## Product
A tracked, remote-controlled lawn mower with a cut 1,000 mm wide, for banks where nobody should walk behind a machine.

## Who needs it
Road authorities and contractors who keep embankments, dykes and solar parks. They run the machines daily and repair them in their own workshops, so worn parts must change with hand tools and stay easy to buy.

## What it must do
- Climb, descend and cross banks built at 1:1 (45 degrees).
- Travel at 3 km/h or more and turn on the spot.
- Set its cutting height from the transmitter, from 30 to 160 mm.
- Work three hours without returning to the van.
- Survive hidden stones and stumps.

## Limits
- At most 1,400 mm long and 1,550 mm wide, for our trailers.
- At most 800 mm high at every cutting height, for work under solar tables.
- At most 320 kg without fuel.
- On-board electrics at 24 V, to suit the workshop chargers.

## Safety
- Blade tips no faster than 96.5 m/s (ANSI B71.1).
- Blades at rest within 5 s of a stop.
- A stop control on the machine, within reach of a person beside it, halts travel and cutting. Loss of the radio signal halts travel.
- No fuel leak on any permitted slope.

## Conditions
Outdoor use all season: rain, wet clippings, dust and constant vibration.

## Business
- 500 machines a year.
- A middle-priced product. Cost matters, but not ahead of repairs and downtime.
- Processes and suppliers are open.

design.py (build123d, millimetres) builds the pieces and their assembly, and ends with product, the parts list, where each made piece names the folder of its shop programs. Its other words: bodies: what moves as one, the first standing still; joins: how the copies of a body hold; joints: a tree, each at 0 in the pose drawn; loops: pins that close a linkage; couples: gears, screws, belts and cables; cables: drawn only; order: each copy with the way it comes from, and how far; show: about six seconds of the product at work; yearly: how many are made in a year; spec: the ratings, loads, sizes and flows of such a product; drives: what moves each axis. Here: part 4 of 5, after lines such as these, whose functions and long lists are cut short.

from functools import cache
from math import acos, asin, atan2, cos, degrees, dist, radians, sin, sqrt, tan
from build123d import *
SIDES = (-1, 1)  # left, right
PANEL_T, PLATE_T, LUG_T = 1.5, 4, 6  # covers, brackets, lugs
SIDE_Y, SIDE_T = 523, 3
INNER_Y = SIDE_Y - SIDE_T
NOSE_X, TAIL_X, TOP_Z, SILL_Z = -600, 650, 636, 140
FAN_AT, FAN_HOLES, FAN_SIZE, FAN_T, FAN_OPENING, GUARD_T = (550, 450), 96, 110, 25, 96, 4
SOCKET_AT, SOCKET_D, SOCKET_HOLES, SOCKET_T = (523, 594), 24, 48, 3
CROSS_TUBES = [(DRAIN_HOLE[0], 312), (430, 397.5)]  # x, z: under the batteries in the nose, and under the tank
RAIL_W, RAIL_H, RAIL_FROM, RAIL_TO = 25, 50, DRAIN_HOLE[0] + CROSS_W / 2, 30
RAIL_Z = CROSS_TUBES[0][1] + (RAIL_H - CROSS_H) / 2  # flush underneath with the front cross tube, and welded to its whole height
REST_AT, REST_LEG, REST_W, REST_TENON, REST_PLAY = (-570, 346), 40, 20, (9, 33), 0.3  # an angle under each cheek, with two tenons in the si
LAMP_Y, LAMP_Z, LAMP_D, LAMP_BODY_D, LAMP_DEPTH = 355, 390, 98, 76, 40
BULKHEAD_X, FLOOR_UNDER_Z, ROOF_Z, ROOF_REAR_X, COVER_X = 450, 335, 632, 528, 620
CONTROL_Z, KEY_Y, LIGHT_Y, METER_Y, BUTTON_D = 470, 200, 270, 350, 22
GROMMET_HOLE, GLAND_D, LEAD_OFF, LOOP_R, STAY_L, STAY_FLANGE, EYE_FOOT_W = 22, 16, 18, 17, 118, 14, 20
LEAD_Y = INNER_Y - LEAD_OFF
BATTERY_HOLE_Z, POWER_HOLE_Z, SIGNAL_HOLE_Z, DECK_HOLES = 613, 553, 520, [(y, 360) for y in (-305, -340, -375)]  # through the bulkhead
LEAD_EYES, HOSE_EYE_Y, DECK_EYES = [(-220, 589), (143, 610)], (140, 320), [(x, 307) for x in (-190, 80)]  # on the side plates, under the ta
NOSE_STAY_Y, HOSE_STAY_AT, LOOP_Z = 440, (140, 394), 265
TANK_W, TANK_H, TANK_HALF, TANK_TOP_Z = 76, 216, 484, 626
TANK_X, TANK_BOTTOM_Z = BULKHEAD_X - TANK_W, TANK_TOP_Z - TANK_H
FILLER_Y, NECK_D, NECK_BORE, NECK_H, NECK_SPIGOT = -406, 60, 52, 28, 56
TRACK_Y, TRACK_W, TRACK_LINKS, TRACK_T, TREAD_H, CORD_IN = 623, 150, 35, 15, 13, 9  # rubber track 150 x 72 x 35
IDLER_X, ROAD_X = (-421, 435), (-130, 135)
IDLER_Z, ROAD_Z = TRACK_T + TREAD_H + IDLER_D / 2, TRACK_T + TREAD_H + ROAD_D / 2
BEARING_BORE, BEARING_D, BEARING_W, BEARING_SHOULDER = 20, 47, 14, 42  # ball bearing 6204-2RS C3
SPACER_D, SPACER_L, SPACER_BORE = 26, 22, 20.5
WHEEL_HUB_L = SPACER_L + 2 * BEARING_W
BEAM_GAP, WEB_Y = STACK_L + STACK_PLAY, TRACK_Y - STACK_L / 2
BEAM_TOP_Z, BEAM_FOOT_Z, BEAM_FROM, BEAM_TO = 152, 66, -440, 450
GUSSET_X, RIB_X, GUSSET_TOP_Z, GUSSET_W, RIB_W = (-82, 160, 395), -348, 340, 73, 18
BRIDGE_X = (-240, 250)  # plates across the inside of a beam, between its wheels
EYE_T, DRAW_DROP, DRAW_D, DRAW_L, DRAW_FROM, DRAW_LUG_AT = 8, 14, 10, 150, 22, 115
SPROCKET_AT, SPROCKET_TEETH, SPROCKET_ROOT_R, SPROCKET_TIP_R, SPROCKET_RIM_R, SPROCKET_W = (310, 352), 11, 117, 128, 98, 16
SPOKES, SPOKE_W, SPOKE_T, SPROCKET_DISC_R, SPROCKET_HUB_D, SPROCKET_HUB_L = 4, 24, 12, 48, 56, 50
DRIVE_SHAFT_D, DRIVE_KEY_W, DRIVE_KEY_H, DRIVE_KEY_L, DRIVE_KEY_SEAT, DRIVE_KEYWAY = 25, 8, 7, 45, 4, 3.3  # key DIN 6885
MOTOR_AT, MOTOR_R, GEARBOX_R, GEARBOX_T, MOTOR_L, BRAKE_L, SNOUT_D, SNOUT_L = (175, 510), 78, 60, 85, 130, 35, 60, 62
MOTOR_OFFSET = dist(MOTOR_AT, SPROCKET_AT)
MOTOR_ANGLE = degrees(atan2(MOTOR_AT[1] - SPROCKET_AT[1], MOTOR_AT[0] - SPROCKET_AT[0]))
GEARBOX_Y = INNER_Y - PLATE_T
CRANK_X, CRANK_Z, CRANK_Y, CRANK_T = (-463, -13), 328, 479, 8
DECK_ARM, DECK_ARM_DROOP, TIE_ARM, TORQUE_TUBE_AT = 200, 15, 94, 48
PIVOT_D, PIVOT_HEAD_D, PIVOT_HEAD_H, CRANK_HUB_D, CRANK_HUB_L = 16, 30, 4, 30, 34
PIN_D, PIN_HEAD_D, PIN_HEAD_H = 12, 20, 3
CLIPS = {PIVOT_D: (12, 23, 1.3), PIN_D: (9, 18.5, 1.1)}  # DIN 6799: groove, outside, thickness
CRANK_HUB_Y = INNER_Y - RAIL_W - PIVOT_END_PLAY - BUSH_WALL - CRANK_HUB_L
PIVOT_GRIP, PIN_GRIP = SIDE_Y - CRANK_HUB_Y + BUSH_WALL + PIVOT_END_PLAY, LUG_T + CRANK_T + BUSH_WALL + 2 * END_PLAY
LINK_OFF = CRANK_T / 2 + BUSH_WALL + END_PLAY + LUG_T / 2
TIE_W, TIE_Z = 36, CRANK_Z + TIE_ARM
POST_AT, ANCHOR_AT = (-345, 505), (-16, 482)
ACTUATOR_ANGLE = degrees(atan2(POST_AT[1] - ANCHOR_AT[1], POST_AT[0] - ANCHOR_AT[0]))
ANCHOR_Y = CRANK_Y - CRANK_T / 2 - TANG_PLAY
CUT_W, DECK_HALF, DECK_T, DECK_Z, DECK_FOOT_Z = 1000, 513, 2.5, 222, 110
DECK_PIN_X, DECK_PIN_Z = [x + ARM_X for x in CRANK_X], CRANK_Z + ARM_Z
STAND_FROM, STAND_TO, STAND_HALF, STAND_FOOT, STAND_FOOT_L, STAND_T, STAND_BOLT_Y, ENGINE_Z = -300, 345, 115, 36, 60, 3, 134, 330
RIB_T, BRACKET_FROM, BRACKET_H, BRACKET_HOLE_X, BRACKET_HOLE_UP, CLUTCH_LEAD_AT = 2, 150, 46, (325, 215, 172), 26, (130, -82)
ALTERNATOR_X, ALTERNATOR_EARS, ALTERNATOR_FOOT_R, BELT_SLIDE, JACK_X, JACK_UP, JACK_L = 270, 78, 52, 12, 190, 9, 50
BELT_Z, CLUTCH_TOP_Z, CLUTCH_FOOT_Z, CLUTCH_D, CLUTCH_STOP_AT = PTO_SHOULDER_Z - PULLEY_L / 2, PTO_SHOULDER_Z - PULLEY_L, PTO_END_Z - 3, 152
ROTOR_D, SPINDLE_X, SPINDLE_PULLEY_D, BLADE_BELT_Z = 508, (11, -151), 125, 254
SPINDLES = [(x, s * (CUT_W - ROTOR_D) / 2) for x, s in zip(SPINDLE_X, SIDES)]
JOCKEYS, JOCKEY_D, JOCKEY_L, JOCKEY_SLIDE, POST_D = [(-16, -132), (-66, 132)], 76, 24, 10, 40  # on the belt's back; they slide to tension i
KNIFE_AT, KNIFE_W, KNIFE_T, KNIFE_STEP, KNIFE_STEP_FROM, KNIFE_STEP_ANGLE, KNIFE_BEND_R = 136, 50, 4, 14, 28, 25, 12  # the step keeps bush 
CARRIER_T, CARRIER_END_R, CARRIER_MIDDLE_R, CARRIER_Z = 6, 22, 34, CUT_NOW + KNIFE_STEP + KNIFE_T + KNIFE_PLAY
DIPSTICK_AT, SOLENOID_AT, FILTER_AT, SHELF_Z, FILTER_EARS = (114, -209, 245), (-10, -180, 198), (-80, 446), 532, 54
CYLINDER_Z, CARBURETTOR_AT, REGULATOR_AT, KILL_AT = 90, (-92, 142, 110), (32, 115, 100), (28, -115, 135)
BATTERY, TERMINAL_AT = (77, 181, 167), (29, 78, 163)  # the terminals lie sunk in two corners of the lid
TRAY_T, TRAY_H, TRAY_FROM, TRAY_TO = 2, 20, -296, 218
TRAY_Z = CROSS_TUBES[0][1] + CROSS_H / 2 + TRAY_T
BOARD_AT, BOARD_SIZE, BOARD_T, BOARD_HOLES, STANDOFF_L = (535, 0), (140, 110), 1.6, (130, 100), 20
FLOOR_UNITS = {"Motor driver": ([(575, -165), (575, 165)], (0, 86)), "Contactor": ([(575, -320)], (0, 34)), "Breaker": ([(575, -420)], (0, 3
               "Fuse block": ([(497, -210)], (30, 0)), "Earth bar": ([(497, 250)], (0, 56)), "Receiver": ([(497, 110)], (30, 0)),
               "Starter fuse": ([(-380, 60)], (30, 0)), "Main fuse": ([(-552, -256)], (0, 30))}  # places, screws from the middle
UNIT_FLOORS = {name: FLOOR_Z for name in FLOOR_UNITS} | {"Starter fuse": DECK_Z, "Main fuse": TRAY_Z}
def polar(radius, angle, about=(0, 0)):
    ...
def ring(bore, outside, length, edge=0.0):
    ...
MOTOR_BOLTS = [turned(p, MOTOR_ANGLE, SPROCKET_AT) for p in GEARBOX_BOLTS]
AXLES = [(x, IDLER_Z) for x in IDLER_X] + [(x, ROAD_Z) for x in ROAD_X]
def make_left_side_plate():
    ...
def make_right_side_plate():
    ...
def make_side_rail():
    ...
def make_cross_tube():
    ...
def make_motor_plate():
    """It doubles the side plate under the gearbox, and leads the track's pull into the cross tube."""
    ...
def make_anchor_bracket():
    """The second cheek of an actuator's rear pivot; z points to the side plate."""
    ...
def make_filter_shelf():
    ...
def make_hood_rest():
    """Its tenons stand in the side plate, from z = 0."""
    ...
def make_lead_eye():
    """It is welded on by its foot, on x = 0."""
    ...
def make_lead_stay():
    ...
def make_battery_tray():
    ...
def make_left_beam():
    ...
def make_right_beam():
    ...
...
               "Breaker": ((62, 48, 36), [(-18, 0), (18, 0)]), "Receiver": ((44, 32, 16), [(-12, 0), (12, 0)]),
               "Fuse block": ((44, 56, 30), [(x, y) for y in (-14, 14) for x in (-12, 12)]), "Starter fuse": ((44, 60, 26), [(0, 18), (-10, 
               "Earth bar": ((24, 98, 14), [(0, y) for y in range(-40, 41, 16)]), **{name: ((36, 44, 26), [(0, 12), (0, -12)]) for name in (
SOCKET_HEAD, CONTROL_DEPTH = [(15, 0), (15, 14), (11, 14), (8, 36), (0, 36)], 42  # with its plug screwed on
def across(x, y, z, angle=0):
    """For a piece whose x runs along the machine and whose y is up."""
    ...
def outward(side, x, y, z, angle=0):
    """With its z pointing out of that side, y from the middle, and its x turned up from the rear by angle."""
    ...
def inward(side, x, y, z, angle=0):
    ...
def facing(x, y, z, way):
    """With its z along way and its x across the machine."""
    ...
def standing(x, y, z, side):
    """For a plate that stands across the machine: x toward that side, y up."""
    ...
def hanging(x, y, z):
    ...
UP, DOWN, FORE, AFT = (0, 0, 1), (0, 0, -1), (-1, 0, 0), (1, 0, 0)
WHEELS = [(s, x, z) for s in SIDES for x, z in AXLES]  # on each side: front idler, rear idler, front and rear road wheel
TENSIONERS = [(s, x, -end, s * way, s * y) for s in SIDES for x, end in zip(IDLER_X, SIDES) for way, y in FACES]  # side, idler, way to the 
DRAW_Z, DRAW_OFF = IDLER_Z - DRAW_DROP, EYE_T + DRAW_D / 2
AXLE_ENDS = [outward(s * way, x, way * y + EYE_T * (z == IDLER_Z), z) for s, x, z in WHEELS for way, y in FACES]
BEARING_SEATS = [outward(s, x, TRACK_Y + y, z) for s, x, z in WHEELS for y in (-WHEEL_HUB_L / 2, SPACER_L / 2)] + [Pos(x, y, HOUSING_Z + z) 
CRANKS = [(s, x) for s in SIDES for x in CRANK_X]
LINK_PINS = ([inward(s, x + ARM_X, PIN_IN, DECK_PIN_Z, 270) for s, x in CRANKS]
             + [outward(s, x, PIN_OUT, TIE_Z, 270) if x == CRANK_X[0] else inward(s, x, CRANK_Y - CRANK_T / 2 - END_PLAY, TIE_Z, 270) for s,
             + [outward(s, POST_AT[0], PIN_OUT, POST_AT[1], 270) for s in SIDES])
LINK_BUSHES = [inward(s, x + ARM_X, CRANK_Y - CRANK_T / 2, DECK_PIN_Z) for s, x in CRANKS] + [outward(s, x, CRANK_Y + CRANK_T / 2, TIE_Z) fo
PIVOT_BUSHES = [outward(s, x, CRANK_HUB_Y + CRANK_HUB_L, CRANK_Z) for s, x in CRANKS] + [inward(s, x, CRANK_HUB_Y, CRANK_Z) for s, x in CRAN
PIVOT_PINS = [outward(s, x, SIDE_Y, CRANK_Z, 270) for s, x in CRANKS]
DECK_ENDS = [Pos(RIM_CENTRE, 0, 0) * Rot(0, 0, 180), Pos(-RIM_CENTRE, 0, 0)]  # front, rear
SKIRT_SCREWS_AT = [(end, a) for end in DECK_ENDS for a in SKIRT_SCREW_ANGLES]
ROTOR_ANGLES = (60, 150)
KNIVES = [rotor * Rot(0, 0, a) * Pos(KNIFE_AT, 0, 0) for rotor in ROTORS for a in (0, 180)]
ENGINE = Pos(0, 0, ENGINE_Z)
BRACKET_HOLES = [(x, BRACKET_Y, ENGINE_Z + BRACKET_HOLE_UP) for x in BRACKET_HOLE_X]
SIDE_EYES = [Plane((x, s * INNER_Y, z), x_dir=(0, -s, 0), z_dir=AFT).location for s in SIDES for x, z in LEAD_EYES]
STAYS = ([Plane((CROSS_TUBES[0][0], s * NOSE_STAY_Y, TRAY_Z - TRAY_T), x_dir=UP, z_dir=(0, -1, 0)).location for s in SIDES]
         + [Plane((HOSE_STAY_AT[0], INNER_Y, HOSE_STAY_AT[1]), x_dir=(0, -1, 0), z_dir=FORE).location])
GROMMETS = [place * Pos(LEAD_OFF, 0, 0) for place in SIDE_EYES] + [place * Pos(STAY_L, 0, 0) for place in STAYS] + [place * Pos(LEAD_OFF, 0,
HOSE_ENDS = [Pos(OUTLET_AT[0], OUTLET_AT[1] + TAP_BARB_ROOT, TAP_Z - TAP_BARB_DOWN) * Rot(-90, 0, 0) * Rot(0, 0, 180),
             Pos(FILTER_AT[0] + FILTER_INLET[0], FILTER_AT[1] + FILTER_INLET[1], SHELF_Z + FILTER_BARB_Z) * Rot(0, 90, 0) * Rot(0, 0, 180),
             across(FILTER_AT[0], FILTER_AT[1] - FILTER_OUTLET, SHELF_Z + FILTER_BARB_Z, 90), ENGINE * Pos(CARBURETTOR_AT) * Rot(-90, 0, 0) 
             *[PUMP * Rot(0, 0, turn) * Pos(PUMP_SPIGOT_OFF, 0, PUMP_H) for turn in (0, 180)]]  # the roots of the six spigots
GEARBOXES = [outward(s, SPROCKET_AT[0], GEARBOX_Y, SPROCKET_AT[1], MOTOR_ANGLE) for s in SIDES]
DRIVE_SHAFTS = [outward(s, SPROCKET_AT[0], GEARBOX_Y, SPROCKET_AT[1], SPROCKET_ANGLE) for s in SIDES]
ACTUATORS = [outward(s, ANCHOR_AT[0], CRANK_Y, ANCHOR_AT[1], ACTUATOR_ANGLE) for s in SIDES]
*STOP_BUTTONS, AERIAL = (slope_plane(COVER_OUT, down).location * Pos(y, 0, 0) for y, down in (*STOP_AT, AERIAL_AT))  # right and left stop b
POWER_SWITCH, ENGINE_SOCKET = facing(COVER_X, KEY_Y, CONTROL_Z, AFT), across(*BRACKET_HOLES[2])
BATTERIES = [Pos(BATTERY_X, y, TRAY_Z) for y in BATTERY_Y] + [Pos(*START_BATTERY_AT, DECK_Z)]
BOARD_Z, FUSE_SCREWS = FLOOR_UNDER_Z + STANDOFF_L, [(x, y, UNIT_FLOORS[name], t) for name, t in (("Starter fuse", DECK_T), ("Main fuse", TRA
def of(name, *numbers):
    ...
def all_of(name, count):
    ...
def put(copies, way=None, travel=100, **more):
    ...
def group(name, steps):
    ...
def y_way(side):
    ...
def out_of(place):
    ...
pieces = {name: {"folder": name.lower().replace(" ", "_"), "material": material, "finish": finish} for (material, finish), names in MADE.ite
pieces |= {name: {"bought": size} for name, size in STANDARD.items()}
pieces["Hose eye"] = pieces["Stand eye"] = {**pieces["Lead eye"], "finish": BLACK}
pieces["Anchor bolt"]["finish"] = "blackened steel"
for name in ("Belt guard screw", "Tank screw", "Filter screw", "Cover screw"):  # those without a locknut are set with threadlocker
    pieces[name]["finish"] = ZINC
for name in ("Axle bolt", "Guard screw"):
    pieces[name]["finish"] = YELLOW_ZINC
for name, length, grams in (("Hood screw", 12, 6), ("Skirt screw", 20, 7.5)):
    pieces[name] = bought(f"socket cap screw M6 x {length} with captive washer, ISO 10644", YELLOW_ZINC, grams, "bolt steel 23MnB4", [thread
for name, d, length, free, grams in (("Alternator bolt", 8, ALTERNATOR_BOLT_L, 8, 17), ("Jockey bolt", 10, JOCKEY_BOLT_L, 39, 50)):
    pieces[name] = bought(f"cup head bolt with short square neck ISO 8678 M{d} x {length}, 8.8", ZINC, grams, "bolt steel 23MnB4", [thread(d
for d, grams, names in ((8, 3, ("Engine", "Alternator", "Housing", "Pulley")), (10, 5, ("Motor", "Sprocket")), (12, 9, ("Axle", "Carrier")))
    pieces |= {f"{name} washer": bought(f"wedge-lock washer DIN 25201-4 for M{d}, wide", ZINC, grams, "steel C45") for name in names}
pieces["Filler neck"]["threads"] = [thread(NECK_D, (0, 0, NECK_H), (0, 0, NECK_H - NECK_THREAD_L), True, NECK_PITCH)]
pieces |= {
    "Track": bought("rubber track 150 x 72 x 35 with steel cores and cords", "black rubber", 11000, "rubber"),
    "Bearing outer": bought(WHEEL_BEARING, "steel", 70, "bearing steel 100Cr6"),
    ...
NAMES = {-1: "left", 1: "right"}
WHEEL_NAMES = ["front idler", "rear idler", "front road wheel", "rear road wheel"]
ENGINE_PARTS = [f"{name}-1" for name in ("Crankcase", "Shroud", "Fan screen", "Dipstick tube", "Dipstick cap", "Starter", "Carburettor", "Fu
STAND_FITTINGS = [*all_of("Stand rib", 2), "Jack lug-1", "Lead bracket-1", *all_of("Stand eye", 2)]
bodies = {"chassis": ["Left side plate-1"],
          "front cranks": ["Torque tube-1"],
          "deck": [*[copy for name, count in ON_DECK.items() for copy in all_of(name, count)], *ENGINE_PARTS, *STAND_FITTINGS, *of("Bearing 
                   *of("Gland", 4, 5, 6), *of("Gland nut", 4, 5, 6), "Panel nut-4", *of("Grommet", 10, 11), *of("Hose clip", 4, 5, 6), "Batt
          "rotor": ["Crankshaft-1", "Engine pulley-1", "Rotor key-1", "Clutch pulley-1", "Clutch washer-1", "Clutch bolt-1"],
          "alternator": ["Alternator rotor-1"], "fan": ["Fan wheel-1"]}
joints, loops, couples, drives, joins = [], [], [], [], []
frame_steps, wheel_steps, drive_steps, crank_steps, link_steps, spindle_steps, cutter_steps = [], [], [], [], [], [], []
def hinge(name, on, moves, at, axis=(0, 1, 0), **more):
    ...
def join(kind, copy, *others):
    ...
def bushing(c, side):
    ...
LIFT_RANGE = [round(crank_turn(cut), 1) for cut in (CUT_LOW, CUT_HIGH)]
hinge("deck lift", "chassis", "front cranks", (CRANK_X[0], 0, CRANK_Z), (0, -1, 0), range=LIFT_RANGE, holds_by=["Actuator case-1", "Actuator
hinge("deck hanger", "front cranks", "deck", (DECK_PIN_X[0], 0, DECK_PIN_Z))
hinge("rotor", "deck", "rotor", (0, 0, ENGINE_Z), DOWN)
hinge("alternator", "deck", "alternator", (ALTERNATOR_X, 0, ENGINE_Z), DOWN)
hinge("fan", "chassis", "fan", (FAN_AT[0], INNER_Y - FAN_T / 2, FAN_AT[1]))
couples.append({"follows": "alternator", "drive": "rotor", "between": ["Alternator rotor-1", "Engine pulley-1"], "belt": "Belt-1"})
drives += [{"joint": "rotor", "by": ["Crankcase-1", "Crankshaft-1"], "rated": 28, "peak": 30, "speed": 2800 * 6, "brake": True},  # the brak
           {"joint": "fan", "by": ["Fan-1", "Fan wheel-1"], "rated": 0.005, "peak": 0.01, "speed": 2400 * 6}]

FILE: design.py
for i, s in enumerate(SIDES):
    side, n, out, inn = NAMES[s], i + 1, y_way(s), y_way(-s)
    plate, beam, web = f"{side.title()} side plate-1", f"{side.title()} beam-1", f"Beam web-{n}"
    lugs = of("Tension lug", *range(4 * i + 1, 4 * i + 5))
    bridges = of("Beam bridge", 2 * i + 1, 2 * i + 2)
    ribs = of("Gusset", *range(3 * i + 1, 3 * i + 4)) + [f"Front rib-{n}"]
    fittings = [f"Side rail-{n}", f"Motor plate-{n}", f"Anchor bracket-{n}", f"Hood rest-{n}", *of("Lead eye", 2 * i + 1, 2 * i + 2)] + ["Filter shelf-1", "Lead stay-3"] * i
    join("weld", plate, beam, *ribs, *fittings, *all_of("Cross tube", 2), "Rear tray-1", "Rear roof-1", f"Cover ledge-{n}")  # MIG; the rear box's seams are welded tight
    join("weld", beam, web, *ribs, *lugs[1::2])
    join("weld", web, *lugs[::2], *bridges)  # with axles bolted in, which set the gap
    join("weld", beam, *bridges)
    join("weld", f"Side rail-{n}", "Cross tube-1")
    join("weld", f"Motor plate-{n}", "Cross tube-2")
    join("weld", f"Cover ledge-{n}", "Rear tray-1", "Rear roof-1")
    frame_steps += [group(f"{side} beam", [put(web), put(lugs[::2], inn), put(beam, UP), put(bridges, DOWN), put(lugs[1::2], out)]),
                    group(f"{side} frame", [put(plate), put(fittings, inn, 150), put(f"@{side} beam", out, 200), put(ribs, out, 200)])]

    # Sprocket and gearmotor
    bodies[f"{side} sprocket"] = [f"{name}-{n}" for name in ("Sprocket", "Drive shaft", "Drive key", "End washer", "Sprocket washer", "Sprocket bolt")]
    hinge(f"{side} track", "chassis", f"{side} sprocket", (SPROCKET_AT[0], s * TRACK_Y, SPROCKET_AT[1]), (0, -1, 0))
    drives.append({"joint": f"{side} track", "by": [f"Gearbox-{n}", f"Drive shaft-{n}"], "rated": 140, "peak": 200, "speed": 442, "brake": True})
    bolts = range(4 * i + 1, 4 * i + 5)
    drive_steps += [put([f"Gearbox-{n}", f"Drive motor-{n}", f"Drive shaft-{n}"], path=[[0, -s * 150, 0], [0, 0, 450]]), put(of("Motor washer", *bolts), out, 200), put(of("Motor bolt", *bolts), out, 200),
                    put(f"Drive key-{n}", (cos(radians(SPROCKET_ANGLE)), 0, sin(radians(SPROCKET_ANGLE))), 60), put(f"Sprocket-{n}", out), put(f"End washer-{n}", out), put(f"Sprocket washer-{n}", out), put(f"Sprocket bolt-{n}", out)]

    # Wheels and tensioners
    for k, (name, (x, z)) in enumerate(zip(WHEEL_NAMES, AXLES)):
        w = 4 * i + k + 1
        copy, pair = f"{'Idler' if k < 2 else 'Road wheel'}-{2 * i + k % 2 + 1}", (2 * w - 1, 2 * w)
        bodies[f"{side} {name}"] = [copy, *of("Bearing outer", *pair)]
        hinge(f"{side} {name}", "chassis", f"{side} {name}", (x, s * TRACK_Y, z), (0, -1, 0))
        couples.append({"follows": f"{side} {name}", "drive": f"{side} track", "between": [copy, f"Sprocket-{n}"], "belt": f"Track-{n}"})
        join("press", copy, *of("Bearing outer", *pair))
        wheel_steps += [group(f"{side} {name}", [put(copy), put(of("Bearing outer", pair[0]) + of("Bearing inner", pair[0]), inn, 50), put(f"Wheel spacer-{pair[0]}", out, 60),
                                                 put(of("Bearing outer", pair[1]) + of("Bearing inner", pair[1]), out, 50), put(f"Axle-{w}", inn, 120), put(f"Wheel spacer-{pair[1]}", out, 50)]),
                        put(f"@{side} {name}", DOWN, 200)]
        for face, way in enumerate((inn, out)):
            t = 4 * i + 2 * (k % 2) + face + 1
            if k < 2:
                inboard = (-SIDES[k], 0, 0)
                join("weld", f"Tension eye-{t}", f"Draw screw-{t}")
                wheel_steps += [group(f"tensioner {t}", [put(f"Tension eye-{t}"), put(f"Draw screw-{t}", way, 30), put(f"Draw nut-{2 * t - 1}", inboard)]),
                                put(f"@tensioner {t}", (SIDES[k], 0, 0), 250), put(f"Draw nut-{2 * t}", inboard, 70)]
            wheel_steps += [put(f"Axle washer-{pair[face]}", way, 60), put(f"Axle bolt-{pair[face]}", way, 60)]

    # Cranks, tie bar and actuator
    front, rear = 2 * i + 1, 2 * i + 2
    for c, body in ((front, "front cranks"), (rear, f"{side} rear crank")):
        bodies.setdefault(body, []).extend([f"Bell crank-{c}", f"Crank hub-{c}", *of("Pivot bush", c, c + 4), *of("Link bush", c, c + 4)])
        join("weld", f"Bell crank-{c}", f"Crank hub-{c}")
        join("press", f"Crank hub-{c}", *of("Pivot bush", c, c + 4))
        join("press", f"Bell crank-{c}", *of("Link bush", c, c + 4))
    join("weld", "Torque tube-1", f"Bell crank-{front}")
    tie_pins = (front + 4, rear + 4, 8 + n)
    bodies[f"{side} tie bar"] = [f"Tie bar-{n}", *of("Link pin", *tie_pins), *of("Link clip", *tie_pins)]
    bodies[f"{side} actuator"], bodies[f"{side} actuator rod"] = [f"Actuator case-{n}"], [f"Actuator rod-{n}"]
    y = s * CRANK_Y
    hinge(f"{side} rear crank", "chassis", f"{side} rear crank", (CRANK_X[1], y, CRANK_Z))
    hinge(f"{side} tie bar", "front cranks", f"{side} tie bar", (CRANK_X[0], y, TIE_Z))
    hinge(f"{side} anchor", "chassis", f"{side} actuator", (ANCHOR_AT[0], y, ANCHOR_AT[1]))
    joints.append({"name": f"{side} actuator", "type": "slide", "on": f"{side} actuator", "moves": f"{side} actuator rod", "at": [ANCHOR_AT[0], y, ANCHOR_AT[1]],
                   "axis": [cos(radians(ACTUATOR_ANGLE)), 0, sin(radians(ACTUATOR_ANGLE))]})
    loops += [{"between": [f"{side} rear crank", "deck"], "at": [DECK_PIN_X[1], y, DECK_PIN_Z], "axis": [0, 1, 0]},
              {"between": [f"{side} rear crank", f"{side} tie bar"], "at": [CRANK_X[1], y, TIE_Z], "axis": [0, 1, 0]},
              {"between": [f"{side} actuator rod", f"{side} tie bar"], "at": [POST_AT[0], y, POST_AT[1]], "axis": [0, 1, 0]}]
    drives.append({"joint": f"{side} actuator", "by": [f"Actuator case-{n}", f"Actuator rod-{n}"], "rated": 1500, "peak": 2000, "speed": 8, "brake": True})
    crank_steps += [group(f"{side} rear crank", [put(f"Bell crank-{rear}"), put(f"Crank hub-{rear}", inn, 40), *bushing(rear, s)]), put(f"@{side} rear crank", DOWN, 400),
                    put(of("Pivot pin", front, rear), out), put(of("Pivot clip", front, rear), UP, 30)]
    link_steps += [put(of("Link pin", front, rear), inn, 60), put(of("Link clip", front, rear), UP, 22),
                   group(f"{side} actuator", [put([f"Actuator case-{n}", f"Actuator rod-{n}"]), put(f"Anchor sleeve-{n}", out, 30)]), put(f"@{side} actuator", path=[[-200, 0, 0], [-500, 0, 100]]),
                   put(f"Anchor bolt-{n}", out), put(f"Anchor nut-{n}", path=[[0, -s * 30, 0], [70, 0, 0], [0, 0, 300]]), put(f"Tie bar-{n}", FORE, 700),
                   put(of("Link pin", tie_pins[0], tie_pins[2]), out), put(f"Link pin-{tie_pins[1]}", path=[[0, -s * 50, 0], [80, 0, 300]]), put(of("Link clip", *tie_pins), UP, 24)]

    # Spindle, rotor and jockey
    lower, upper, knives, screws = 17 + 2 * i, 18 + 2 * i, (2 * i + 1, 2 * i + 2), range(4 * i + 1, 4 * i + 5)
    bodies[f"{side} rotor"] = [*[f"{name}-{n}" for name in ("Blade hub", "Spindle spacer", "Spindle key", "Spindle pulley", "Spindle washer", "Pulley washer", "Pulley bolt", "Blade carrier", "Blade washer", "Carrier washer", "Carrier bolt")],
                               *of("Bearing inner", lower, upper), *of("Knife bush", *knives), *of("Knife bolt", *knives), *of("Knife nut", *knives)]
    bodies[f"{side} jockey"] = [f"Jockey pulley-{n}"]
    hinge(f"{side} rotor", "deck", f"{side} rotor", (*SPINDLES[i], DECK_Z), DOWN)
    hinge(f"{side} jockey", "deck", f"{side} jockey", (*JOCKEYS[i], BLADE_BELT_Z), DOWN)
    couples += [{"follows": f"{side} rotor", "drive": "rotor", "between": [f"Spindle pulley-{n}", "Clutch pulley-1"], "belt": "Blade belt-1"},
                {"follows": f"{side} jockey", "drive": "rotor", "between": [f"Jockey pulley-{n}", "Clutch pulley-1"], "belt": "Blade belt-1", "crossed": True}]
    for k, name in zip(knives, (f"{side} first knife", f"{side} second knife")):
        bodies[name] = [f"Knife-{k}"]
        hinge(name, f"{side} rotor", name, (KNIVES[k - 1] * Pos(0, 0, CARRIER_Z - KNIFE_T / 2)).position, UP, holds_by="load")  # they fly out as the rotor turns, and swing back from a stone
    join("press", f"Spindle housing-{n}", *of("Bearing outer", lower, upper))
    spindle_steps += [group(f"{side} spindle", [put(f"Spindle housing-{n}"), put([f"Bearing outer-{lower}", f"Bearing inner-{lower}"], DOWN, 40), put(f"Spindle spacer-{n}", UP, 80),
                                                put([f"Bearing outer-{upper}", f"Bearing inner-{upper}"], UP, 40), put(f"Blade hub-{n}", DOWN, 130)]),
                      put(f"@{side} spindle", DOWN, 160), put(of("Housing washer", *screws), UP, 60), put(of("Housing bolt", *screws), UP, 60), put(f"Spindle key-{n}", (*polar(1, ROTOR_ANGLES[i]), 0), 30),
                      *[put(f"{name}-{n}", UP, 60) for name in ("Spindle pulley", "Spindle washer", "Pulley washer", "Pulley bolt")],
                      put(f"Jockey bolt-{n}", DOWN, 180), put(f"Jockey post-{n}", UP), put([f"Jockey sleeve-{n}", f"Jockey pulley-{n}"], UP), put(f"Jockey nut-{n}", UP, 40)]
    cutter_steps += [group(f"{side} cutter", [put(f"Blade carrier-{n}"), put(of("Knife", *knives), DOWN, 40), put(of("Knife bush", *knives), DOWN, 40), put(of("Knife bolt", *knives), DOWN, 60), put(of("Knife nut", *knives), UP, 40)]),
                     put(f"@{side} cutter", DOWN), *[put(f"{name}-{n}", DOWN) for name in ("Blade washer", "Carrier washer", "Carrier bolt")]]

join("weld", "Cross tube-1", "Battery tray-1", *all_of("Lead stay", 2))
join("press", "Battery tray-1", *all_of("Strap stud", 2))
join("weld", "Rear tray-1", "Rear roof-1", "Cross tube-2", *all_of("Cover hook", 2))
join("press", "Rear tray-1", *of("Clinch nut", *range(4, 11)), *all_of("Standoff", 4))
join("press", "Rear roof-1", *all_of("Clinch nut", 3))
join("weld", "Hood-1", "Vent mesh-1", *all_of("Hood cheek", 2))  # the mesh is spot welded; the cheeks are tacked while screwed into the frame, which sets their width
join("weld", "Tank back-1", "Tank front-1", "Outlet boss-1", "Tank end-1", "Breather end-1", "Sump-1", *all_of("Hose eye", 2))  # tight seams, leak tested
join("weld", "Tank front-1", "Filler neck-1", "Tank end-1", "Breather end-1")
join("weld", "Breather end-1", "Outlet boss-2")
join("weld", "Sump-1", *all_of("Feed tube", 2))
join("weld", "Deck shell-1", "Deck doubler-1", *all_of("Deck rim", 2), *all_of("Deck tube", 2), *all_of("Deck lug", 4), *all_of("Deck stop", 2))
join("press", "Deck shell-1", *of("Clinch nut", 11, 12, 13, 14))
join("weld", "Deck tube-1", *of("Deck lug", 1, 3), *of("Crush sleeve", 1, 2))
join("weld", "Deck tube-2", *of("Deck lug", 2, 4), *of("Crush sleeve", 3, 4))
join("weld", "Engine stand-1", *STAND_FITTINGS)
join("weld", "Tail pipe-1", "Pipe flange-1", "Pipe stay-1")
join("glue", "Battery strap-1", *all_of("Lid pad", 2), *all_of("Battery pad", 2))
join("glue", "Deck strap-1", "Lid pad-3", *of("Battery pad", 3, 4))
join("glue", "Cover seal-1", "Rear tray-1", "Rear roof-1", *all_of("Cover ledge", 2))
join("glue", "Rear cover-1", "Louvre mat-1")
join("snap", "Rear cover-1", "Light switch-1", "Meter-1")
LEAD_SEALS = [copy for name in ("Battery", "Motor", "Signal") for copy in all_of(f"{name} lead seal", 2)]
join("snap", "Rear tray-1", *LEAD_SEALS)
for k, eye in enumerate([*all_of("Lead eye", 4), *all_of("Lead stay", 3), *all_of("Hose eye", 2), *all_of("Stand eye", 2)], 1):
    join("snap", eye, f"Grommet-{k}")

order = [
    *frame_steps,
    group("tray", [put("Rear tray-1"), put(of("Clinch nut", 4, 5, 6), FORE, 20), put(of("Clinch nut", 7, 8, 9, 10), AFT, 20), put(all_of("Standoff", 4), DOWN, 30), put(all_of("Cover hook", 2), DOWN, 40), put("Cross tube-2", FORE)]),
    group("roof", [put("Rear roof-1"), put(all_of("Clinch nut", 3), [-v for v in SLOPE_OUT], 20)]),
    group("battery tray", [put("Battery tray-1"), put(all_of("Strap stud", 2), DOWN, 30), put("Cross tube-1", DOWN), put(all_of("Lead stay", 2), UP)]),
    put("@left frame"), put("@battery tray", y_way(1)), put("@tray", y_way(1), 200), put("@roof", UP), put("@right frame", y_way(1), 200), put(all_of("Cover ledge", 2), AFT),
    *wheel_steps,
    put(LEAD_SEALS, AFT, 20), put(all_of("Gland", 3), FORE, 40), put(all_of("Gland nut", 3), path=[[15, 0, 0], [200, 0, 100]]), *[put(f"Grommet-{k + 1}", out_of(place), 20) for k, place in enumerate(GROMMETS[:7])],
    *drive_steps,
    put(all_of("Track", 2), in_place="wound"),  # an endless track is worked over the wheels while the idlers are slack
    group("front cranks", [put("Torque tube-1"), put("Bell crank-1", y_way(-1)), put("Bell crank-3", y_way(1)), put("Crank hub-1", y_way(-1)), put("Crank hub-3", y_way(1)), *bushing(1, -1), *bushing(3, 1)]),
    put("@front cranks", DOWN, 400), *crank_steps,
    group("power pack", [put("Engine stand-1"), put(all_of("Stand rib", 2), DOWN), put(["Jack lug-1", "Lead bracket-1"], UP), put(all_of("Stand eye", 2), y_way(1)), put(of("Grommet", 10, 11), AFT, 20),
                         put([*of("Gland", 4, 5), "Engine socket-1"], y_way(-1), 60), put([*of("Gland nut", 4, 5), "Panel nut-4"], y_way(1), 50), put("Gland-6", UP, 40), put("Gland nut-6", DOWN, 30),
                         group("jack", [put("Jack screw-1"), put("Jack nut-1", AFT, 60)]), put("@jack", FORE, 60), put("Clutch stop-1", y_way(1), 40), put("Stop nut-1", y_way(-1), 40),
                         put([*ENGINE_PARTS, "Crankshaft-1"], UP, 200), put(all_of("Engine washer", 4), DOWN), put(all_of("Engine bolt", 4), DOWN),
                         put(all_of("Alternator bolt", 2), DOWN), put(["Alternator-1", "Alternator rotor-1"], UP, 300), put(all_of("Alternator washer", 2), UP, 150), put(all_of("Alternator nut", 2), UP, 150),
                         put("Rotor key-1", AFT, 20), put("Engine pulley-1", DOWN), put("Belt-1", in_place="wound"),  # an endless belt is looped on while its pulleys are slid together
                         put(["Clutch field-1", "Clutch pulley-1"], DOWN), put("Clutch washer-1", DOWN), put("Clutch bolt-1", DOWN)]),
    group("tail pipe", [put("Tail pipe-1"), put("Pipe flange-1", y_way(1), 30), put("Pipe stay-1", DOWN)]),
    group("deck strap", [put("Deck strap-1"), put(["Lid pad-3", *of("Battery pad", 3, 4)], DOWN, 200)]),
    group("deck", [put("Deck shell-1"), put("Deck doubler-1", DOWN, 150), put(of("Clinch nut", 11, 12, 13, 14), DOWN, 20), put("Deck rim-1", FORE), put("Deck rim-2", AFT),
                   put(all_of("Deck tube", 2), UP), put(all_of("Crush sleeve", 4), UP), put(all_of("Deck lug", 4), UP), put(all_of("Deck stop", 2), UP),
                   put("Skirt-1", FORE), put("Skirt-2", AFT), put("Skirt strip-1", FORE), put("Skirt strip-2", AFT),
                   *[put(f"Skirt {part}-{k + 1}", out_of(end * radial(a + turn, 0, 0)), 30) for k, (end, a) in enumerate(SKIRT_SCREWS_AT) for part, turn in (("screw", 0), ("nut", 180))],
                   put(["Battery-3", "Starter fuse-1"], UP, 200), put("@deck strap", UP, 200), put(all_of("Strap bolt", 2), DOWN, 40), put(of("Strap nut", 3, 4), UP, 40), put(all_of("Fuse screw", 2), UP, 60), put(all_of("Fuse nut", 2), DOWN, 30),
                   *spindle_steps, put("@power pack", UP, 200), put(all_of("Stand bolt", 4), DOWN), *[put(of("Stand nut", 2 + end, 3 + end), path=[[0, 0, 25], [end * 300, 0, 0]]) for end in SIDES], put("Blade belt-1", in_place="wound"),
                   *[step for k, s in enumerate(SIDES, 1) for step in (put(f"Belt guard-{k}", path=[[0, s * 135, 0], [0, 0, 400]]), put(of("Belt guard screw", 2 * k - 1, 2 * k), path=[[0, 0, 20], [0, s * 100, 0], [0, 0, 400]]))],
                   put("@tail pipe", UP, 300), put(all_of("Pipe bolt", 2), y_way(-1), 25), put("Pipe bolt-3", UP, 25), put("Pipe nut-1", DOWN, 30), *cutter_steps]),
    put("@deck", DOWN, 700), *link_steps,
    group("sump", [put("Sump-1"), *[put(f"Feed tube-{k}", y_way(s), 200) for k, s in enumerate(SIDES, 1)]]), group("breather end", [put("Breather end-1"), put("Outlet boss-2", y_way(-1), 30)]),
    group("tank", [put("Tank back-1"), put("Outlet boss-1", DOWN, 30), put(all_of("Hose eye", 2), DOWN), put("@sump", UP, 250), put("Tank front-1", FORE), put("Tank end-1", y_way(-1)), put("@breather end", y_way(1)),
                   put("Filler neck-1", UP, 30), put("Tap seal-1", DOWN, 30), put("Fuel tap-1", DOWN, 30), put("Tap seal-2", y_way(1), 30), put("Breather-1", y_way(1), 30), put(of("Grommet", 8, 9), y_way(1), 20),
                   put("Hose clip-1", path=[[0, 30, 0], [0, 0, -60]])]),
    put("@tank", path=[[-6, 0, 0], [0, 0, 350]]), put(all_of("Tank screw", 4), path=[[-90, 0, 0], [0, 0, 300]]), put(["Fuel cap-1", "Cap key-1"], UP, 40),
    put("Fuel filter-1", UP, 150), put(all_of("Filter screw", 2), UP, 150), *[put(f"Hose clip-{k}", out_of(place), 30) for k, place in enumerate(HOSE_ENDS[1:4], 2)],
    put(of("Hose clip", 5, 6), path=[[0, 100, 0], [0, 0, 300]]),
    put("Air filter-1", y_way(-1)), put("Charging socket-1", y_way(-1)), put(all_of("Guard screw", 6), y_way(-1)), put(all_of("Small nut", 6), path=[[0, 40, 0], [200, 0, -30]]),
    put(["Fan-1", "Fan wheel-1"], path=[[0, -40, 0], [200, 0, 0]]), put(all_of("Fan screw", 4), y_way(1)), put(of("Small nut", 7, 8, 9, 10), y_way(-1), 20),
    *[put(f"Battery-{k}", UP, 300) for k in (1, 2)], group("strap", [put("Battery strap-1"), put([*all_of("Lid pad", 2), *all_of("Battery pad", 2)], DOWN, 200)]), put("@strap", UP, 300), put(all_of("Strap nut", 2), UP, 200),
    put("Main fuse-1", UP, 200), put(of("Fuse screw", 3, 4), UP, 200), put(of("Fuse nut", 3, 4), DOWN, 30),
    put([*[copy for name in BOX_UNITS for copy in all_of(name, len(FLOOR_UNITS[name][0]))], "Relay board-1"], path=[[0, 0, 40], [250, 0, 0]]), put(all_of("Unit screw", len(UNIT_SCREWS)), UP, 80),
    put(all_of("Unit nut", len(UNIT_SCREWS)), DOWN, 30), put(all_of("Board screw", 4), UP, 40), put("Cover seal-1", AFT),
    group("cover", [put("Rear cover-1"), put("Louvre mat-1", FORE), put(["Power switch-1", "Light switch-1", "Meter-1"], AFT, 60), put("Panel nut-2", FORE, 60),
                    put([*all_of("Stop button", 2), "Aerial-1"], SLOPE_OUT, 60), put(of("Panel nut", 1, 3, 5), [-v for v in SLOPE_OUT], 60)]),
    put("@cover", path=[[0, 0, 12], [150, 0, 0]]), put(all_of("Cover screw", 3), SLOPE_OUT, 30), put(of("Cover screw", 4, 5, 6), AFT, 30),
    group("hood", [put("Hood-1"), put("Vent mesh-1", DOWN), put(all_of("Hood cheek", 2), (0.5, 0, -1)),
                   put([f"Lamp {part}-1" for part in ("body", "reflector", "lens")], FORE, 60), put([f"Lamp {part}-2" for part in ("body", "reflector", "lens")], FORE, 60), put(all_of("Lamp nut", 2), AFT, 50)]),
    put("@hood", path=[[0, 0, 8], [-300, 0, 300]]), put(all_of("Hood screw", 5), y_way(-1), 30), put(of("Hood screw", *range(6, 11)), y_way(1), 30),
]

# ---------------------------------------------------------------- harness and fuel hose
BOARD_PLUGS = {"supply": (-48, -46), "contactor": (-31, -47), "stop": (-16, -47), "engine": (8, -46), "lift": (38, -46), "lamps": (62, -25), "panel": (62, 5), "fan": (62, 30),
               "receiver": (-64, -20), "left driver": (-64, 8), "right driver": (-64, 28)}


def cable(d, finish, *corners):
    """Straight runs between corners (x, y, z) or (x, y, z, body), with bends of three and a half diameters; it hangs free from one body to the next."""
    at, on = [Vector(c[:3]) for c in corners], [c[3] if len(c) > 3 else "chassis" for c in corners]
    ways = [(b - a).normalized() for a, b in zip(at, at[1:])]
    through = [(on[0], at[0], ways[0])]
    for k in range(1, len(at) - 1):
        if on[k] != on[k + 1] or on[k] != on[k - 1]:
            through.append((on[k], at[k], ways[k - 1] if on[k] != on[k + 1] else ways[k]))
        else:
            back = max(3.5 * d * tan(radians(ways[k - 1].get_angle(ways[k])) / 2), d)
            through += [(on[k], at[k] - ways[k - 1] * back, ways[k - 1]), (on[k], at[k] + ways[k] * back, ways[k])]
    through.append((on[-1], at[-1], ways[-1]))
    return {"d": d, "finish": finish, "through": [[body, [round(v, 1) for v in point], [round(v, 3) for v in way]] for body, point, way in through]}


def spot(place, x=0, y=0, z=0):
    return tuple((place * Pos(x, y, z)).position)


def pole(k, plus):
    x, y, z = TERMINAL_AT
    return spot(BATTERIES[k], x, -y if plus else y, z)


def stud(name, k, copy=0):
    (x, y), (size, studs) = FLOOR_UNITS[name][0][copy], UNIT_SHAPES[name]
    return x + studs[k][0], y + studs[k][1], UNIT_FLOORS[name] + size[2] + 10


def plug(name):
    return BOARD_AT[0] + BOARD_PLUGS[name][0], BOARD_AT[1] + BOARD_PLUGS[name][1], BOARD_Z + BOARD_T


def rise(point, z):
    return point, (*point[:2], z)


def drop(point, z):
    return rise(point, z)[::-1]


def arch(a, b, z):
    return *rise(a, z), *drop(b, z)


def to_panel(start, y, depth):
    """From the board up to the back of a unit in the rear cover."""
    return *rise(start, CONTROL_Z - 30), (550, (start[1] + y) / 2, CONTROL_Z - 30), (550, y, CONTROL_Z), (COVER_X - depth, y, CONTROL_Z)


def along(place, *lengths):
    return [spot(place, z=length) for length in lengths]


def on_deck(*points):
    return [(*p, "deck") for p in points]


def gland(side, out, back):
    x, z = polar(GLAND_R + out, MOTOR_ANGLE, MOTOR_AT)
    return x, side * (GEARBOX_Y - GEARBOX_T - MOTOR_L + back), z


def signal(side, k):
    """Three leads lie side by side in the bulkhead's signal hole."""
    y, z = SIGNAL_WAYS[k]
    return [(x, side * (LEAD_Y + y), SIGNAL_HOLE_Z + z) for x in (BULKHEAD_X + 30, TANK_X - 20)]


def side_eye(side, k, out, up):
    """Forward through an eye on a side plate, so far from its middle."""
    x, z = LEAD_EYES[k]
    return [(x + run, side * (LEAD_Y + out), z + up) for run in (20, -20)]


def nose_stay(side, up):
    x, z = CROSS_TUBES[0][0], TRAY_Z - TRAY_T + STAY_L + up
    return [(x, side * y, z) for y in (LEAD_Y, NOSE_STAY_Y - 50)]


def battery_lead(side):
    """From the rear box to the nose."""
    return [(x, side * LEAD_Y, BATTERY_HOLE_Z) for x in (BULKHEAD_X + 42, TANK_X)] + side_eye(side, 1, 0, 3.8) + side_eye(side, 0, 0, 3.8) + [(-440, side * LEAD_Y, 552), (CROSS_TUBES[0][0], side * LEAD_Y, 505), *nose_stay(side, 3.5)]


def deck_loop(k):
    """Out of the bulkhead's gland, and in a free belly to the deck's; the belly gives the 160 mm that the deck travels."""
    (y, z), (x, bracket_y, bracket_z) = DECK_HOLES[k], BRACKET_HOLES[k]
    return ((BULKHEAD_X + 45, y, z), (BULKHEAD_X - 35, y, z),
            *on_deck(((x + BULKHEAD_X) / 2 - 50, y - 8, LOOP_Z), (x, y + 60, LOOP_Z), (x, bracket_y - 85, bracket_z), (x, bracket_y - (36 if k == 2 else -45), bracket_z)))


def stand_eyes(up):
    return [(x + run, STAND_HALF + LEAD_OFF, z + up) for (x, z), run in zip(DECK_EYES, (-45, 30))]


def core(k, length):
    """One of the leads that leave the back of the engine's socket."""
    return [spot(ENGINE_SOCKET, *polar(6, 60 * k), -CONTROL_DEPTH - run) for run in (0, length)]


# 24 V drive rail: batteries 1 and 2 in series, through the 200 A main fuse beside them, and the 28 V 70 A alternator, through its 80 A fuse, meet on the breaker's supply stud.
# The 150 A breaker so isolates both, and leaves the batteries on the alternator. From it the contactor feeds both drivers (60 A rated, 90 A peak each), 25 and 16 mm2; all returns meet on the earth bar.
# 24 V control rail: from the breaker through a 15 A fuse, the power switch and the board's 10 A fuse; it feeds the relays, the actuators (2 x 2.1 A), clutch (2.1 A), lamps (2 x 0.4 A), fan, meter and contactor coil.
# The charging socket has a 15 A fuse of its own. 5 V rail: the board's converter, 0.1 A, for its controller and the receiver.
# 12 V starter rail: battery 3 on the deck, 120 A, through the 150 A fuse to the solenoid's main stud. Its 7.5 A fuse leads to the regulator of the engine's charging coil, and on through the engine's socket to K4 and K5.
# Each track motor: its driver, by a three-core 10 mm2 lead; its Hall sensors and brake: the same driver, by an eight-core lead. Each driver takes speed and direction from the board.
# Actuators: relays K1 and K2. Lamps: K3, which the light switch or the transmitter calls. Contactor coil: K6. By the six-core engine lead: starter solenoid, K4; ignition and fuel valve, K5; clutch, K7.
# The stop buttons' opening contacts lie in series on the board, and their closing contacts in parallel.
# Either button takes the supply from contactor and clutch and from the coils of K1, K2, K4 and K5, and its closing contact earths the ignition: tracks and lift stop, all three brakes close, the engine dies.
# A broken or unplugged lead is as safe: without current the clutch brakes the rotors and the fuel valve shuts.
PLUS, LEAD, ORANGE = "red rubber", "black rubber", "#f0601c plastic"
SUPPLY, LIVE, EARTH = stud("Breaker", 0), stud("Breaker", 1), [stud("Earth bar", k) for k in range(6)]
SOLENOID_STUD, SOLENOID_COIL = (ENGINE * Pos(SOLENOID_AT) * Pos(dx, -66, dz) * Rot(90, 0, 0) for dx, dz in ((13, 0), (0, 14)))
KILL_TAB, CHARGE_TAB = ENGINE * Pos(KILL_AT) * Rot(90, 0, 0) * Pos(0, 0, TERMINAL_L), ENGINE * Pos(REGULATOR_AT) * Rot(-90, 0, 0) * Pos(0, 0, 22 + TERMINAL_L / 2)
VALVE_TAB, CLUTCH_PLUG = ENGINE * Pos(CARBURETTOR_AT) * hanging(0, 0, -VALVE_DROP), (*polar(CLUTCH_PLUG_R, CLUTCH_PLUG_ANGLE), CLUTCH_STOP_AT[1])
ENGINE_EARTHS = [ENGINE * Pos(p) * Rot(-90, 0, 0) * Pos(0, 0, TERMINAL_L) for p in EARTH_STUDS]
ALTERNATOR_MINUS, ALTERNATOR_PLUS = ((ALTERNATOR_X + 22, s * 22, ENGINE_Z + ALTERNATOR_H + TERMINAL_L) for s in (1, -1))
START_FUSE = [stud("Starter fuse", k) for k in range(3)]
cables = [
    # in the nose, and from there to the rear box
    cable(BATTERY_LEAD_D, PLUS, *rise(pole(0, True), 523), (-507, -244, 523), *drop(stud("Main fuse", 0), 410)),
    cable(3, LEAD, *arch(pole(0, False), pole(1, True), 505)),  # series link, a sleeved flat braid
    cable(BATTERY_LEAD_D, PLUS, *rise(SUPPLY, 500), (BULKHEAD_X + 42, -420, 520), (BULKHEAD_X + 42, -440, BATTERY_HOLE_Z), *battery_lead(-1), *drop(stud("Main fuse", 1), 446)),
    cable(BATTERY_LEAD_D, LEAD, *rise(EARTH[5], BATTERY_HOLE_Z), *battery_lead(1), (-507, 260, 523), *drop(pole(1, False), 523)),
    # in the rear box
    cable(8, PLUS, *arch(stud("Alternator fuse", 1), SUPPLY, 420)),
    cable(9, PLUS, *arch(LIVE, stud("Contactor", 1), 445)),
    cable(7, PLUS, *arch(stud("Contactor", 0), stud("Motor driver", 0), 478)),
    cable(7, PLUS, *rise(stud("Contactor", 0), 478), (602, -260, 478), (602, 40, 478), *drop(stud("Motor driver", 0, 1), 478)),
    *[cable(7, LEAD, *arch(EARTH[k + 1], stud("Motor driver", 1, k), z)) for k, z in enumerate((452, 432))],
    *[cable(5, PLUS, *arch(LIVE, stud("Fuse block", k), 425 + 3 * k)) for k in (0, 2)],
    cable(4, PLUS, *rise(stud("Fuse block", 1), 420), (535, -190, 420), (535, KEY_Y, 420), (535, KEY_Y, CONTROL_Z), (COVER_X - CONTROL_DEPTH, KEY_Y, CONTROL_Z)),
    cable(4, PLUS, *to_panel(plug("supply"), KEY_Y, CONTROL_DEPTH)),
    cable(4, LEAD, *arch(EARTH[0], plug("supply"), 400)),
    cable(6, LEAD, *rise(plug("stop"), 460), *along(STOP_BUTTONS[0], -CONTROL_DEPTH - 45, -CONTROL_DEPTH)),
    cable(6, LEAD, *rise(plug("stop"), 460), *drop(spot(STOP_BUTTONS[1], z=-CONTROL_DEPTH - 12), 480), spot(STOP_BUTTONS[1], z=-CONTROL_DEPTH)),
    cable(5, LEAD, *arch(plug("contactor"), stud("Contactor", 2), 440)),
    cable(4, LEAD, *to_panel(plug("panel"), LIGHT_Y, 20)),
    cable(4, LEAD, *to_panel(plug("panel"), METER_Y, 20)),
    cable(3, LEAD, *rise(stud("Receiver", 1), 480), *along(AERIAL, -CONTROL_DEPTH - 30, -CONTROL_DEPTH)),
    cable(5, LEAD, *arch(plug("receiver"), stud("Receiver", 0), 410)),
    *[cable(5, LEAD, *arch(plug(f"{NAMES[s]} driver"), stud("Motor driver", 4, k), 430)) for k, s in enumerate(SIDES)],
    cable(3, LEAD, *rise(plug("fan"), 415), (FAN_AT[0], 465, FAN_AT[1]), (FAN_AT[0], INNER_Y - FAN_T, FAN_AT[1])),
    *[cable(4, finish, *rise(end, 575), (SOCKET_AT[0], -420, SOCKET_AT[1] + up), (SOCKET_AT[0], 30 - SIDE_Y, SOCKET_AT[1] + up)) for finish, end, up in ((PLUS, stud("Fuse block", 3), -4), (LEAD, EARTH[3], 4))],
    # to the deck, in three free loops on the left, far from the hose: earth, alternator and the six-core engine lead
    cable(9, LEAD, *rise(EARTH[4], 426), (462, 200, 426), (462, -255, 426), (BULKHEAD_X + 45, DECK_HOLES[0][0], 426), *deck_loop(0), *on_deck((335, -70, 515), *drop(ALTERNATOR_MINUS, 515))),
    cable(8, PLUS, *rise(stud("Alternator fuse", 0), 430), (BULKHEAD_X + 45, DECK_HOLES[1][0], 430), *deck_loop(1), *on_deck((205, -64, 420), (205, -40, 508), *drop(ALTERNATOR_PLUS, 508))),
    cable(8, LEAD, *rise(plug("engine"), 405), (522, -100, 405), (522, -300, 405), (522, *DECK_HOLES[2]), *deck_loop(2)[1:]),
    # on the deck: starter battery, its fuses, solenoid and earths
    cable(8, PLUS, *on_deck(*arch(pole(2, True), START_FUSE[0], 425))),
    cable(8, PLUS, *on_deck(*rise(START_FUSE[1], 300), (-350, 133, 304), *stand_eyes(-3), (148, 150, 350), (148, 90, 400), (148, -125, 400), (95, -180, 370), (3, -240, 370), (3, -290, 440), *along(SOLENOID_STUD, 44, 0))),
    cable(4, PLUS, *on_deck(*rise(START_FUSE[2], 290), (-345, 126, 312), *stand_eyes(4), (110, 165, 430), *along(CHARGE_TAB, 22, 0))),
    cable(8, LEAD, *on_deck(*rise(pole(2, False), 420), (-280, 333, 420), (-200, 225, 343), *along(ENGINE_EARTHS[0], 107, 0))),
    cable(8, LEAD, *on_deck(*rise(ALTERNATOR_MINUS, 508), (200, 70, 508), (170, 175, 400), *along(ENGINE_EARTHS[1], 57, 0))),
    # from the engine's socket: solenoid coil, ignition, clutch, fuel valve, 12 V and earth
    cable(3, LEAD, *on_deck(*core(2, 14), (160, -53, 385), (140, -140, 385), (80, -185, 382), (-10, -232, 382), (-22, -275, 450), *along(SOLENOID_COIL, 25, 0))),
    cable(3, LEAD, *on_deck(*core(1, 20), (165, -47, 420), (110, -135, 465), *along(KILL_TAB, 14, 0))),
    cable(4, LEAD, *on_deck(*core(3, 26), (150, -41, 378), (*CLUTCH_LEAD_AT, 378), (*CLUTCH_LEAD_AT, CLUTCH_STOP_AT[1]), CLUTCH_PLUG)),
    cable(3, LEAD, *on_deck(*core(4, 30), (160, 60, 362), (105, 150, 362), (-40, 150, 356), *along(VALVE_TAB, 14, 0))),
    cable(3, PLUS, *on_deck(*along(CHARGE_TAB, 0, 14), (-30, 165, 375), *along(VALVE_TAB, 18, 0))),
    cable(3, PLUS, *on_deck(*core(0, 30), (168, 60, 375), (95, 160, 410), *along(CHARGE_TAB, 14, 0))),
    cable(3, LEAD, *on_deck(*core(5, 30), (160, 60, 353), (100, 135, 350), *along(ENGINE_EARTHS[1], 15, 0))),
    # fuel hose, 6 mm bore, on the right: through two eyes under the tank and a stay to the filter, in a free loop to the engine's pump, and from that to the carburettor
    cable(HOSE_D, LEAD, *along(HOSE_ENDS[0], 1, 60), spot(GROMMETS[7], z=-25), spot(GROMMETS[8], z=82), spot(GROMMETS[6], z=70), *along(HOSE_ENDS[1], 108, 18, 1)),

    cable(HOSE_D, LEAD, *along(HOSE_ENDS[2], 1, 62), (FILTER_AT[0], 350, 400), *on_deck(*along(HOSE_ENDS[4], 50, 1))),
    cable(HOSE_D, LEAD, *on_deck(*along(HOSE_ENDS[5], 1, 91), *along(HOSE_ENDS[3], 65, 1))),
]
for k, s in enumerate(SIDES):
    y, z = s * LEAD_Y, POWER_HOLE_Z
    cables += [
        cable(MOTOR_LEAD_D, ORANGE if s < 0 else LEAD, *rise(stud("Motor driver", 2, k), z - 20), (550, s * 400, z), (550, y, z), (340, y, z), (235, s * 470, 625), (150, s * 385, 636), gland(s, 60, 0), gland(s, 0, 0)),
        cable(SIGNAL_LEAD_D, LEAD, *rise(stud("Motor driver", 3, k), 515), (540, s * 470, 524), *signal(s, 0), (300, s * 470, 550), (225, s * 440, 602), (150, s * 400, 612), gland(s, 30, 26), gland(s, 0, 26)),
        cable(SIGNAL_LEAD_D, LEAD, *rise(plug("lift"), 512), (530, s * 460, 516), *signal(s, 1), (300, s * 484, 530), (235, s * 494, 600), *side_eye(s, 1, -3.1, -3.9), (60, s * 470, 520), (40, s * 431, 480),
              *[(*polar(run, ACTUATOR_ANGLE, ANCHOR_AT)[:1], s * (CRANK_Y - ACTUATOR_MOTOR_OFF), polar(run, ACTUATOR_ANGLE, ANCHOR_AT)[1], f"{NAMES[s]} actuator") for run in (10, 24)]),
        cable(SIGNAL_LEAD_D, LEAD, *rise(plug("lamps"), 505), (545, s * 470, 512), *signal(s, 2), (290, s * 514, 530), (235, s * 514, 590), *side_eye(s, 1, 3.1, -3.9), *side_eye(s, 0, 3.1, -3.9), (-436, s * 508, 543), (-516, s * 510, 490),
              *nose_stay(s, -4.5), (-518, s * LAMP_Y, LAMP_Z), (NOSE_X + LAMP_DEPTH, s * LAMP_Y, LAMP_Z)),
    ]

product = {
    "name": "Tracked remote-control lawn mower, 1000 mm cut", "yearly": 500, "pieces": pieces, "bodies": bodies, "joins": joins, "joints": joints, "loops": loops, "couples": couples, "drives": drives,
    "cables": cables, "order": order,
    "show": [{"move": {"deck lift": LIFT_RANGE[0]}, "seconds": 1.5},
             {"move": {"rotor": 1440, "left track": 360, "right track": 360}, "seconds": 2.5, "steady": True},
             {"move": {"rotor": 2160, "left track": 540, "right track": 180}, "seconds": 1, "steady": True},
             {"move": {"deck lift": LIFT_RANGE[1]}, "seconds": 1.5}],
    "spec": {"size": [1220, 1400, None], "grams": 248000, "volts": 24,
             "loads": [*[{"joint": f"{NAMES[s]} track", "newton_metres": 200} for s in SIDES], {"joint": "rotor", "newton_metres": 30}],
             "flows": [{"of": "petrol", "bar": 0.03, "in": [FILLER_X, FILLER_Y, TANK_TOP_Z + 10], "out": list(spot(HOSE_ENDS[0], z=BARB_L - 3)), "bore": 3}]},
}

if __name__ == "__main__":
    cap_screw, axle_bolt, motor_bolt, engine_bolt, small_bolt = make_cap_screw(6, 10), make_hex_bolt(12, 30), make_hex_bolt(10, 25), make_hex_bolt(8, 20), make_hex_bolt(6, 16)
    clinch_nut, link_clip, eye_tab = make_clinch_nut(), make_clip(PIN_D), make_lead_eye()

    def copies(piece, places):
        return [place * piece for place in places]

    def unit(name):
        return copies(make_floor_unit(name, *UNIT_SHAPES[name]), [Pos(x, y, UNIT_FLOORS[name]) for x, y in FLOOR_UNITS[name][0]])

    assembly = Compound(children=[
        make_left_side_plate(),  # Left side plate-1
        make_right_side_plate(),  # Right side plate-1
        *copies(make_side_rail(), [Pos(0, s * (INNER_Y - RAIL_W / 2), RAIL_Z) for s in SIDES]),  # Side rail
        *copies(make_cross_tube(), [Pos(x, 0, z) * Rot(0, 0, 90) for x, z in CROSS_TUBES]),  # Cross tube
        *copies(make_motor_plate(), [across(0, s * (INNER_Y - PLATE_T / 2), 0) for s in SIDES]),  # Motor plate
        *copies(make_anchor_bracket(), [outward(s, ANCHOR_AT[0], ANCHOR_Y, ANCHOR_AT[1]) for s in SIDES]),  # Anchor bracket
        Pos(*FILTER_AT, SHELF_Z) * make_filter_shelf(),  # Filter shelf-1
        *copies(make_hood_rest(), [outward(s, REST_AT[0], INNER_Y, REST_AT[1], 45 * (s - 1)) for s in SIDES]),  # Hood rest
        *copies(eye_tab, SIDE_EYES),  # Lead eye
        *copies(make_lead_stay(), STAYS),  # Lead stay
        Pos(0, 0, TRAY_Z) * make_battery_tray(),  # Battery tray-1
        make_left_beam(),  # Left beam-1
        make_right_beam(),  # Right beam-1
        *copies(make_beam_web(), [across(0, s * (WEB_Y - PLATE_T / 2), 0) for s in SIDES]),  # Beam web
        *copies(make_beam_bridge(), [standing(x, s * (WEB_Y + BEAM_GAP / 2), BEAM_TOP_Z - PLATE_T, s) for s in SIDES for x in BRIDGE_X]),  # Beam bridge
        *copies(make_gusset(), [standing(x, s * SIDE_Y, BEAM_TOP_Z, s) for s in SIDES for x in GUSSET_X]),  # Gusset
        *copies(make_front_rib(), [standing(RIB_X, s * SIDE_Y, BEAM_TOP_Z, s) for s in SIDES]),  # Front rib
        *copies(make_tension_lug(), [standing(x + to * DRAW_LUG_AT, y, DRAW_Z, off) for s, x, to, off, y in TENSIONERS]),  # Tension lug
        *copies(make_tension_eye(), [across(x, y + off * EYE_T / 2, IDLER_Z) * Rot(0, 90 - 90 * to, 0) for s, x, to, off, y in TENSIONERS]),  # Tension eye
        *copies(make_draw_screw(), [facing(x + to * DRAW_FROM, y + off * DRAW_OFF, DRAW_Z, (-to, 0, 0)) for s, x, to, off, y in TENSIONERS]),  # Draw screw
        *copies(make_nut(DRAW_D), [facing(x + to * (DRAW_LUG_AT + k * LUG_T / 2), y + off * DRAW_OFF, DRAW_Z, (to * k, 0, 0)) * Rot(0, 0, 30) for s, x, to, off, y in TENSIONERS for k in SIDES]),  # Draw nut
        *copies(make_idler(), [outward(s, x, TRACK_Y, IDLER_Z) for s in SIDES for x in IDLER_X]),  # Idler
        *copies(make_road_wheel(), [outward(s, x, TRACK_Y, ROAD_Z) for s in SIDES for x in ROAD_X]),  # Road wheel
        *copies(ring(28.7, BEARING_D, BEARING_W), BEARING_SEATS),  # Bearing outer
        *copies(ring(BEARING_BORE, 28.6, BEARING_W), BEARING_SEATS),  # Bearing inner
        *copies(make_axle(), [outward(s, x, WEB_Y, z) for s, x, z in WHEELS]),  # Axle
        *copies(make_wheel_spacer(), [outward(s, x, TRACK_Y + y, z) for s, x, z in WHEELS for y in (-SPACER_L / 2, WHEEL_HUB_L / 2)]),  # Wheel spacer
        *copies(ring(*WASHERS[12]), AXLE_ENDS),  # Axle washer
        *copies(axle_bolt, [place * Pos(0, 0, WASHERS[12][2]) for place in AXLE_ENDS]),  # Axle bolt
        *copies(make_gearbox(), GEARBOXES),  # Gearbox
        *copies(make_drive_motor(), [place * Pos(MOTOR_OFFSET, 0, -GEARBOX_T) for place in GEARBOXES]),  # Drive motor
        *copies(make_drive_shaft(), DRIVE_SHAFTS),  # Drive shaft
        *copies(ring(*WASHERS[10]), [outward(s, x, SIDE_Y, z) for s in SIDES for x, z in MOTOR_BOLTS]),  # Motor washer
        *copies(motor_bolt, [outward(s, x, SIDE_Y + WASHERS[10][2], z) for s in SIDES for x, z in MOTOR_BOLTS]),  # Motor bolt
        *copies(make_key(DRIVE_KEY_W, DRIVE_KEY_H, DRIVE_KEY_L), [place * Pos(DRIVE_SHAFT_D / 2 - DRIVE_KEY_SEAT, 0, TRACK_Y - GEARBOX_Y) for place in DRIVE_SHAFTS]),  # Drive key
        *copies(make_sprocket(), [place * Pos(0, 0, TRACK_Y - GEARBOX_Y) for place in DRIVE_SHAFTS]),  # Sprocket
        *copies(ring(*END_WASHERS[10]), [place * Pos(0, 0, DRIVE_SHAFT_SHOULDER + SPROCKET_HUB_L) for place in DRIVE_SHAFTS]),  # End washer
        *copies(ring(*WASHERS[10]), [place * Pos(0, 0, DRIVE_SHAFT_SHOULDER + SPROCKET_HUB_L + END_WASHERS[10][2]) for place in DRIVE_SHAFTS]),  # Sprocket washer
        *copies(motor_bolt, [place * Pos(0, 0, DRIVE_SHAFT_SHOULDER + SPROCKET_HUB_L + END_WASHERS[10][2] + WASHERS[10][2]) for place in DRIVE_SHAFTS]),  # Sprocket bolt
        *copies(make_track(), [across(0, s * TRACK_Y, 0) for s in SIDES]),  # Track
        *copies(make_bell_crank(), [across(x, s * CRANK_Y, CRANK_Z) for s, x in CRANKS]),  # Bell crank
        *copies(make_crank_hub(), [outward(s, x, CRANK_HUB_Y, CRANK_Z) for s, x in CRANKS]),  # Crank hub
        across(CRANK_X[0], 0, CRANK_Z + TORQUE_TUBE_AT) * make_torque_tube(),  # Torque tube-1
        *copies(make_bush(PIVOT_D), PIVOT_BUSHES),  # Pivot bush
        *copies(make_bush(PIN_D), LINK_BUSHES),  # Link bush
        *copies(make_pivot_pin(), PIVOT_PINS),  # Pivot pin
        *copies(make_clip(PIVOT_D), [place * Pos(0, 0, -PIVOT_GRIP - CLIPS[PIVOT_D][2]) for place in PIVOT_PINS]),  # Pivot clip
        *copies(make_link_pin(), LINK_PINS),  # Link pin
        *copies(link_clip, [place * Pos(0, 0, -PIN_GRIP - CLIPS[PIN_D][2]) for place in LINK_PINS]),  # Link clip
        *copies(make_tie_bar(), [across(CRANK_X[0], s * (CRANK_Y + LINK_OFF), TIE_Z) for s in SIDES]),  # Tie bar
        *copies(make_actuator_case(), ACTUATORS),  # Actuator case
        *copies(make_actuator_rod(), ACTUATORS),  # Actuator rod
        *copies(make_anchor_sleeve(), [outward(s, ANCHOR_AT[0], ANCHOR_Y, ANCHOR_AT[1]) for s in SIDES]),  # Anchor sleeve
        *copies(make_hex_bolt(10, 70), [outward(s, ANCHOR_AT[0], SIDE_Y, ANCHOR_AT[1]) for s in SIDES]),  # Anchor bolt
        *copies(make_nut(10, True), [inward(s, ANCHOR_AT[0], ANCHOR_Y - PLATE_T, ANCHOR_AT[1]) for s in SIDES]),  # Anchor nut
        make_deck_shell(),  # Deck shell-1
        Pos(0, 0, DOUBLER_Z) * make_deck_doubler(),  # Deck doubler-1
        *copies(make_deck_rim(), DECK_ENDS),  # Deck rim
        *copies(make_skirt(), DECK_ENDS),  # Skirt
        *copies(make_skirt_strip(), DECK_ENDS),  # Skirt strip
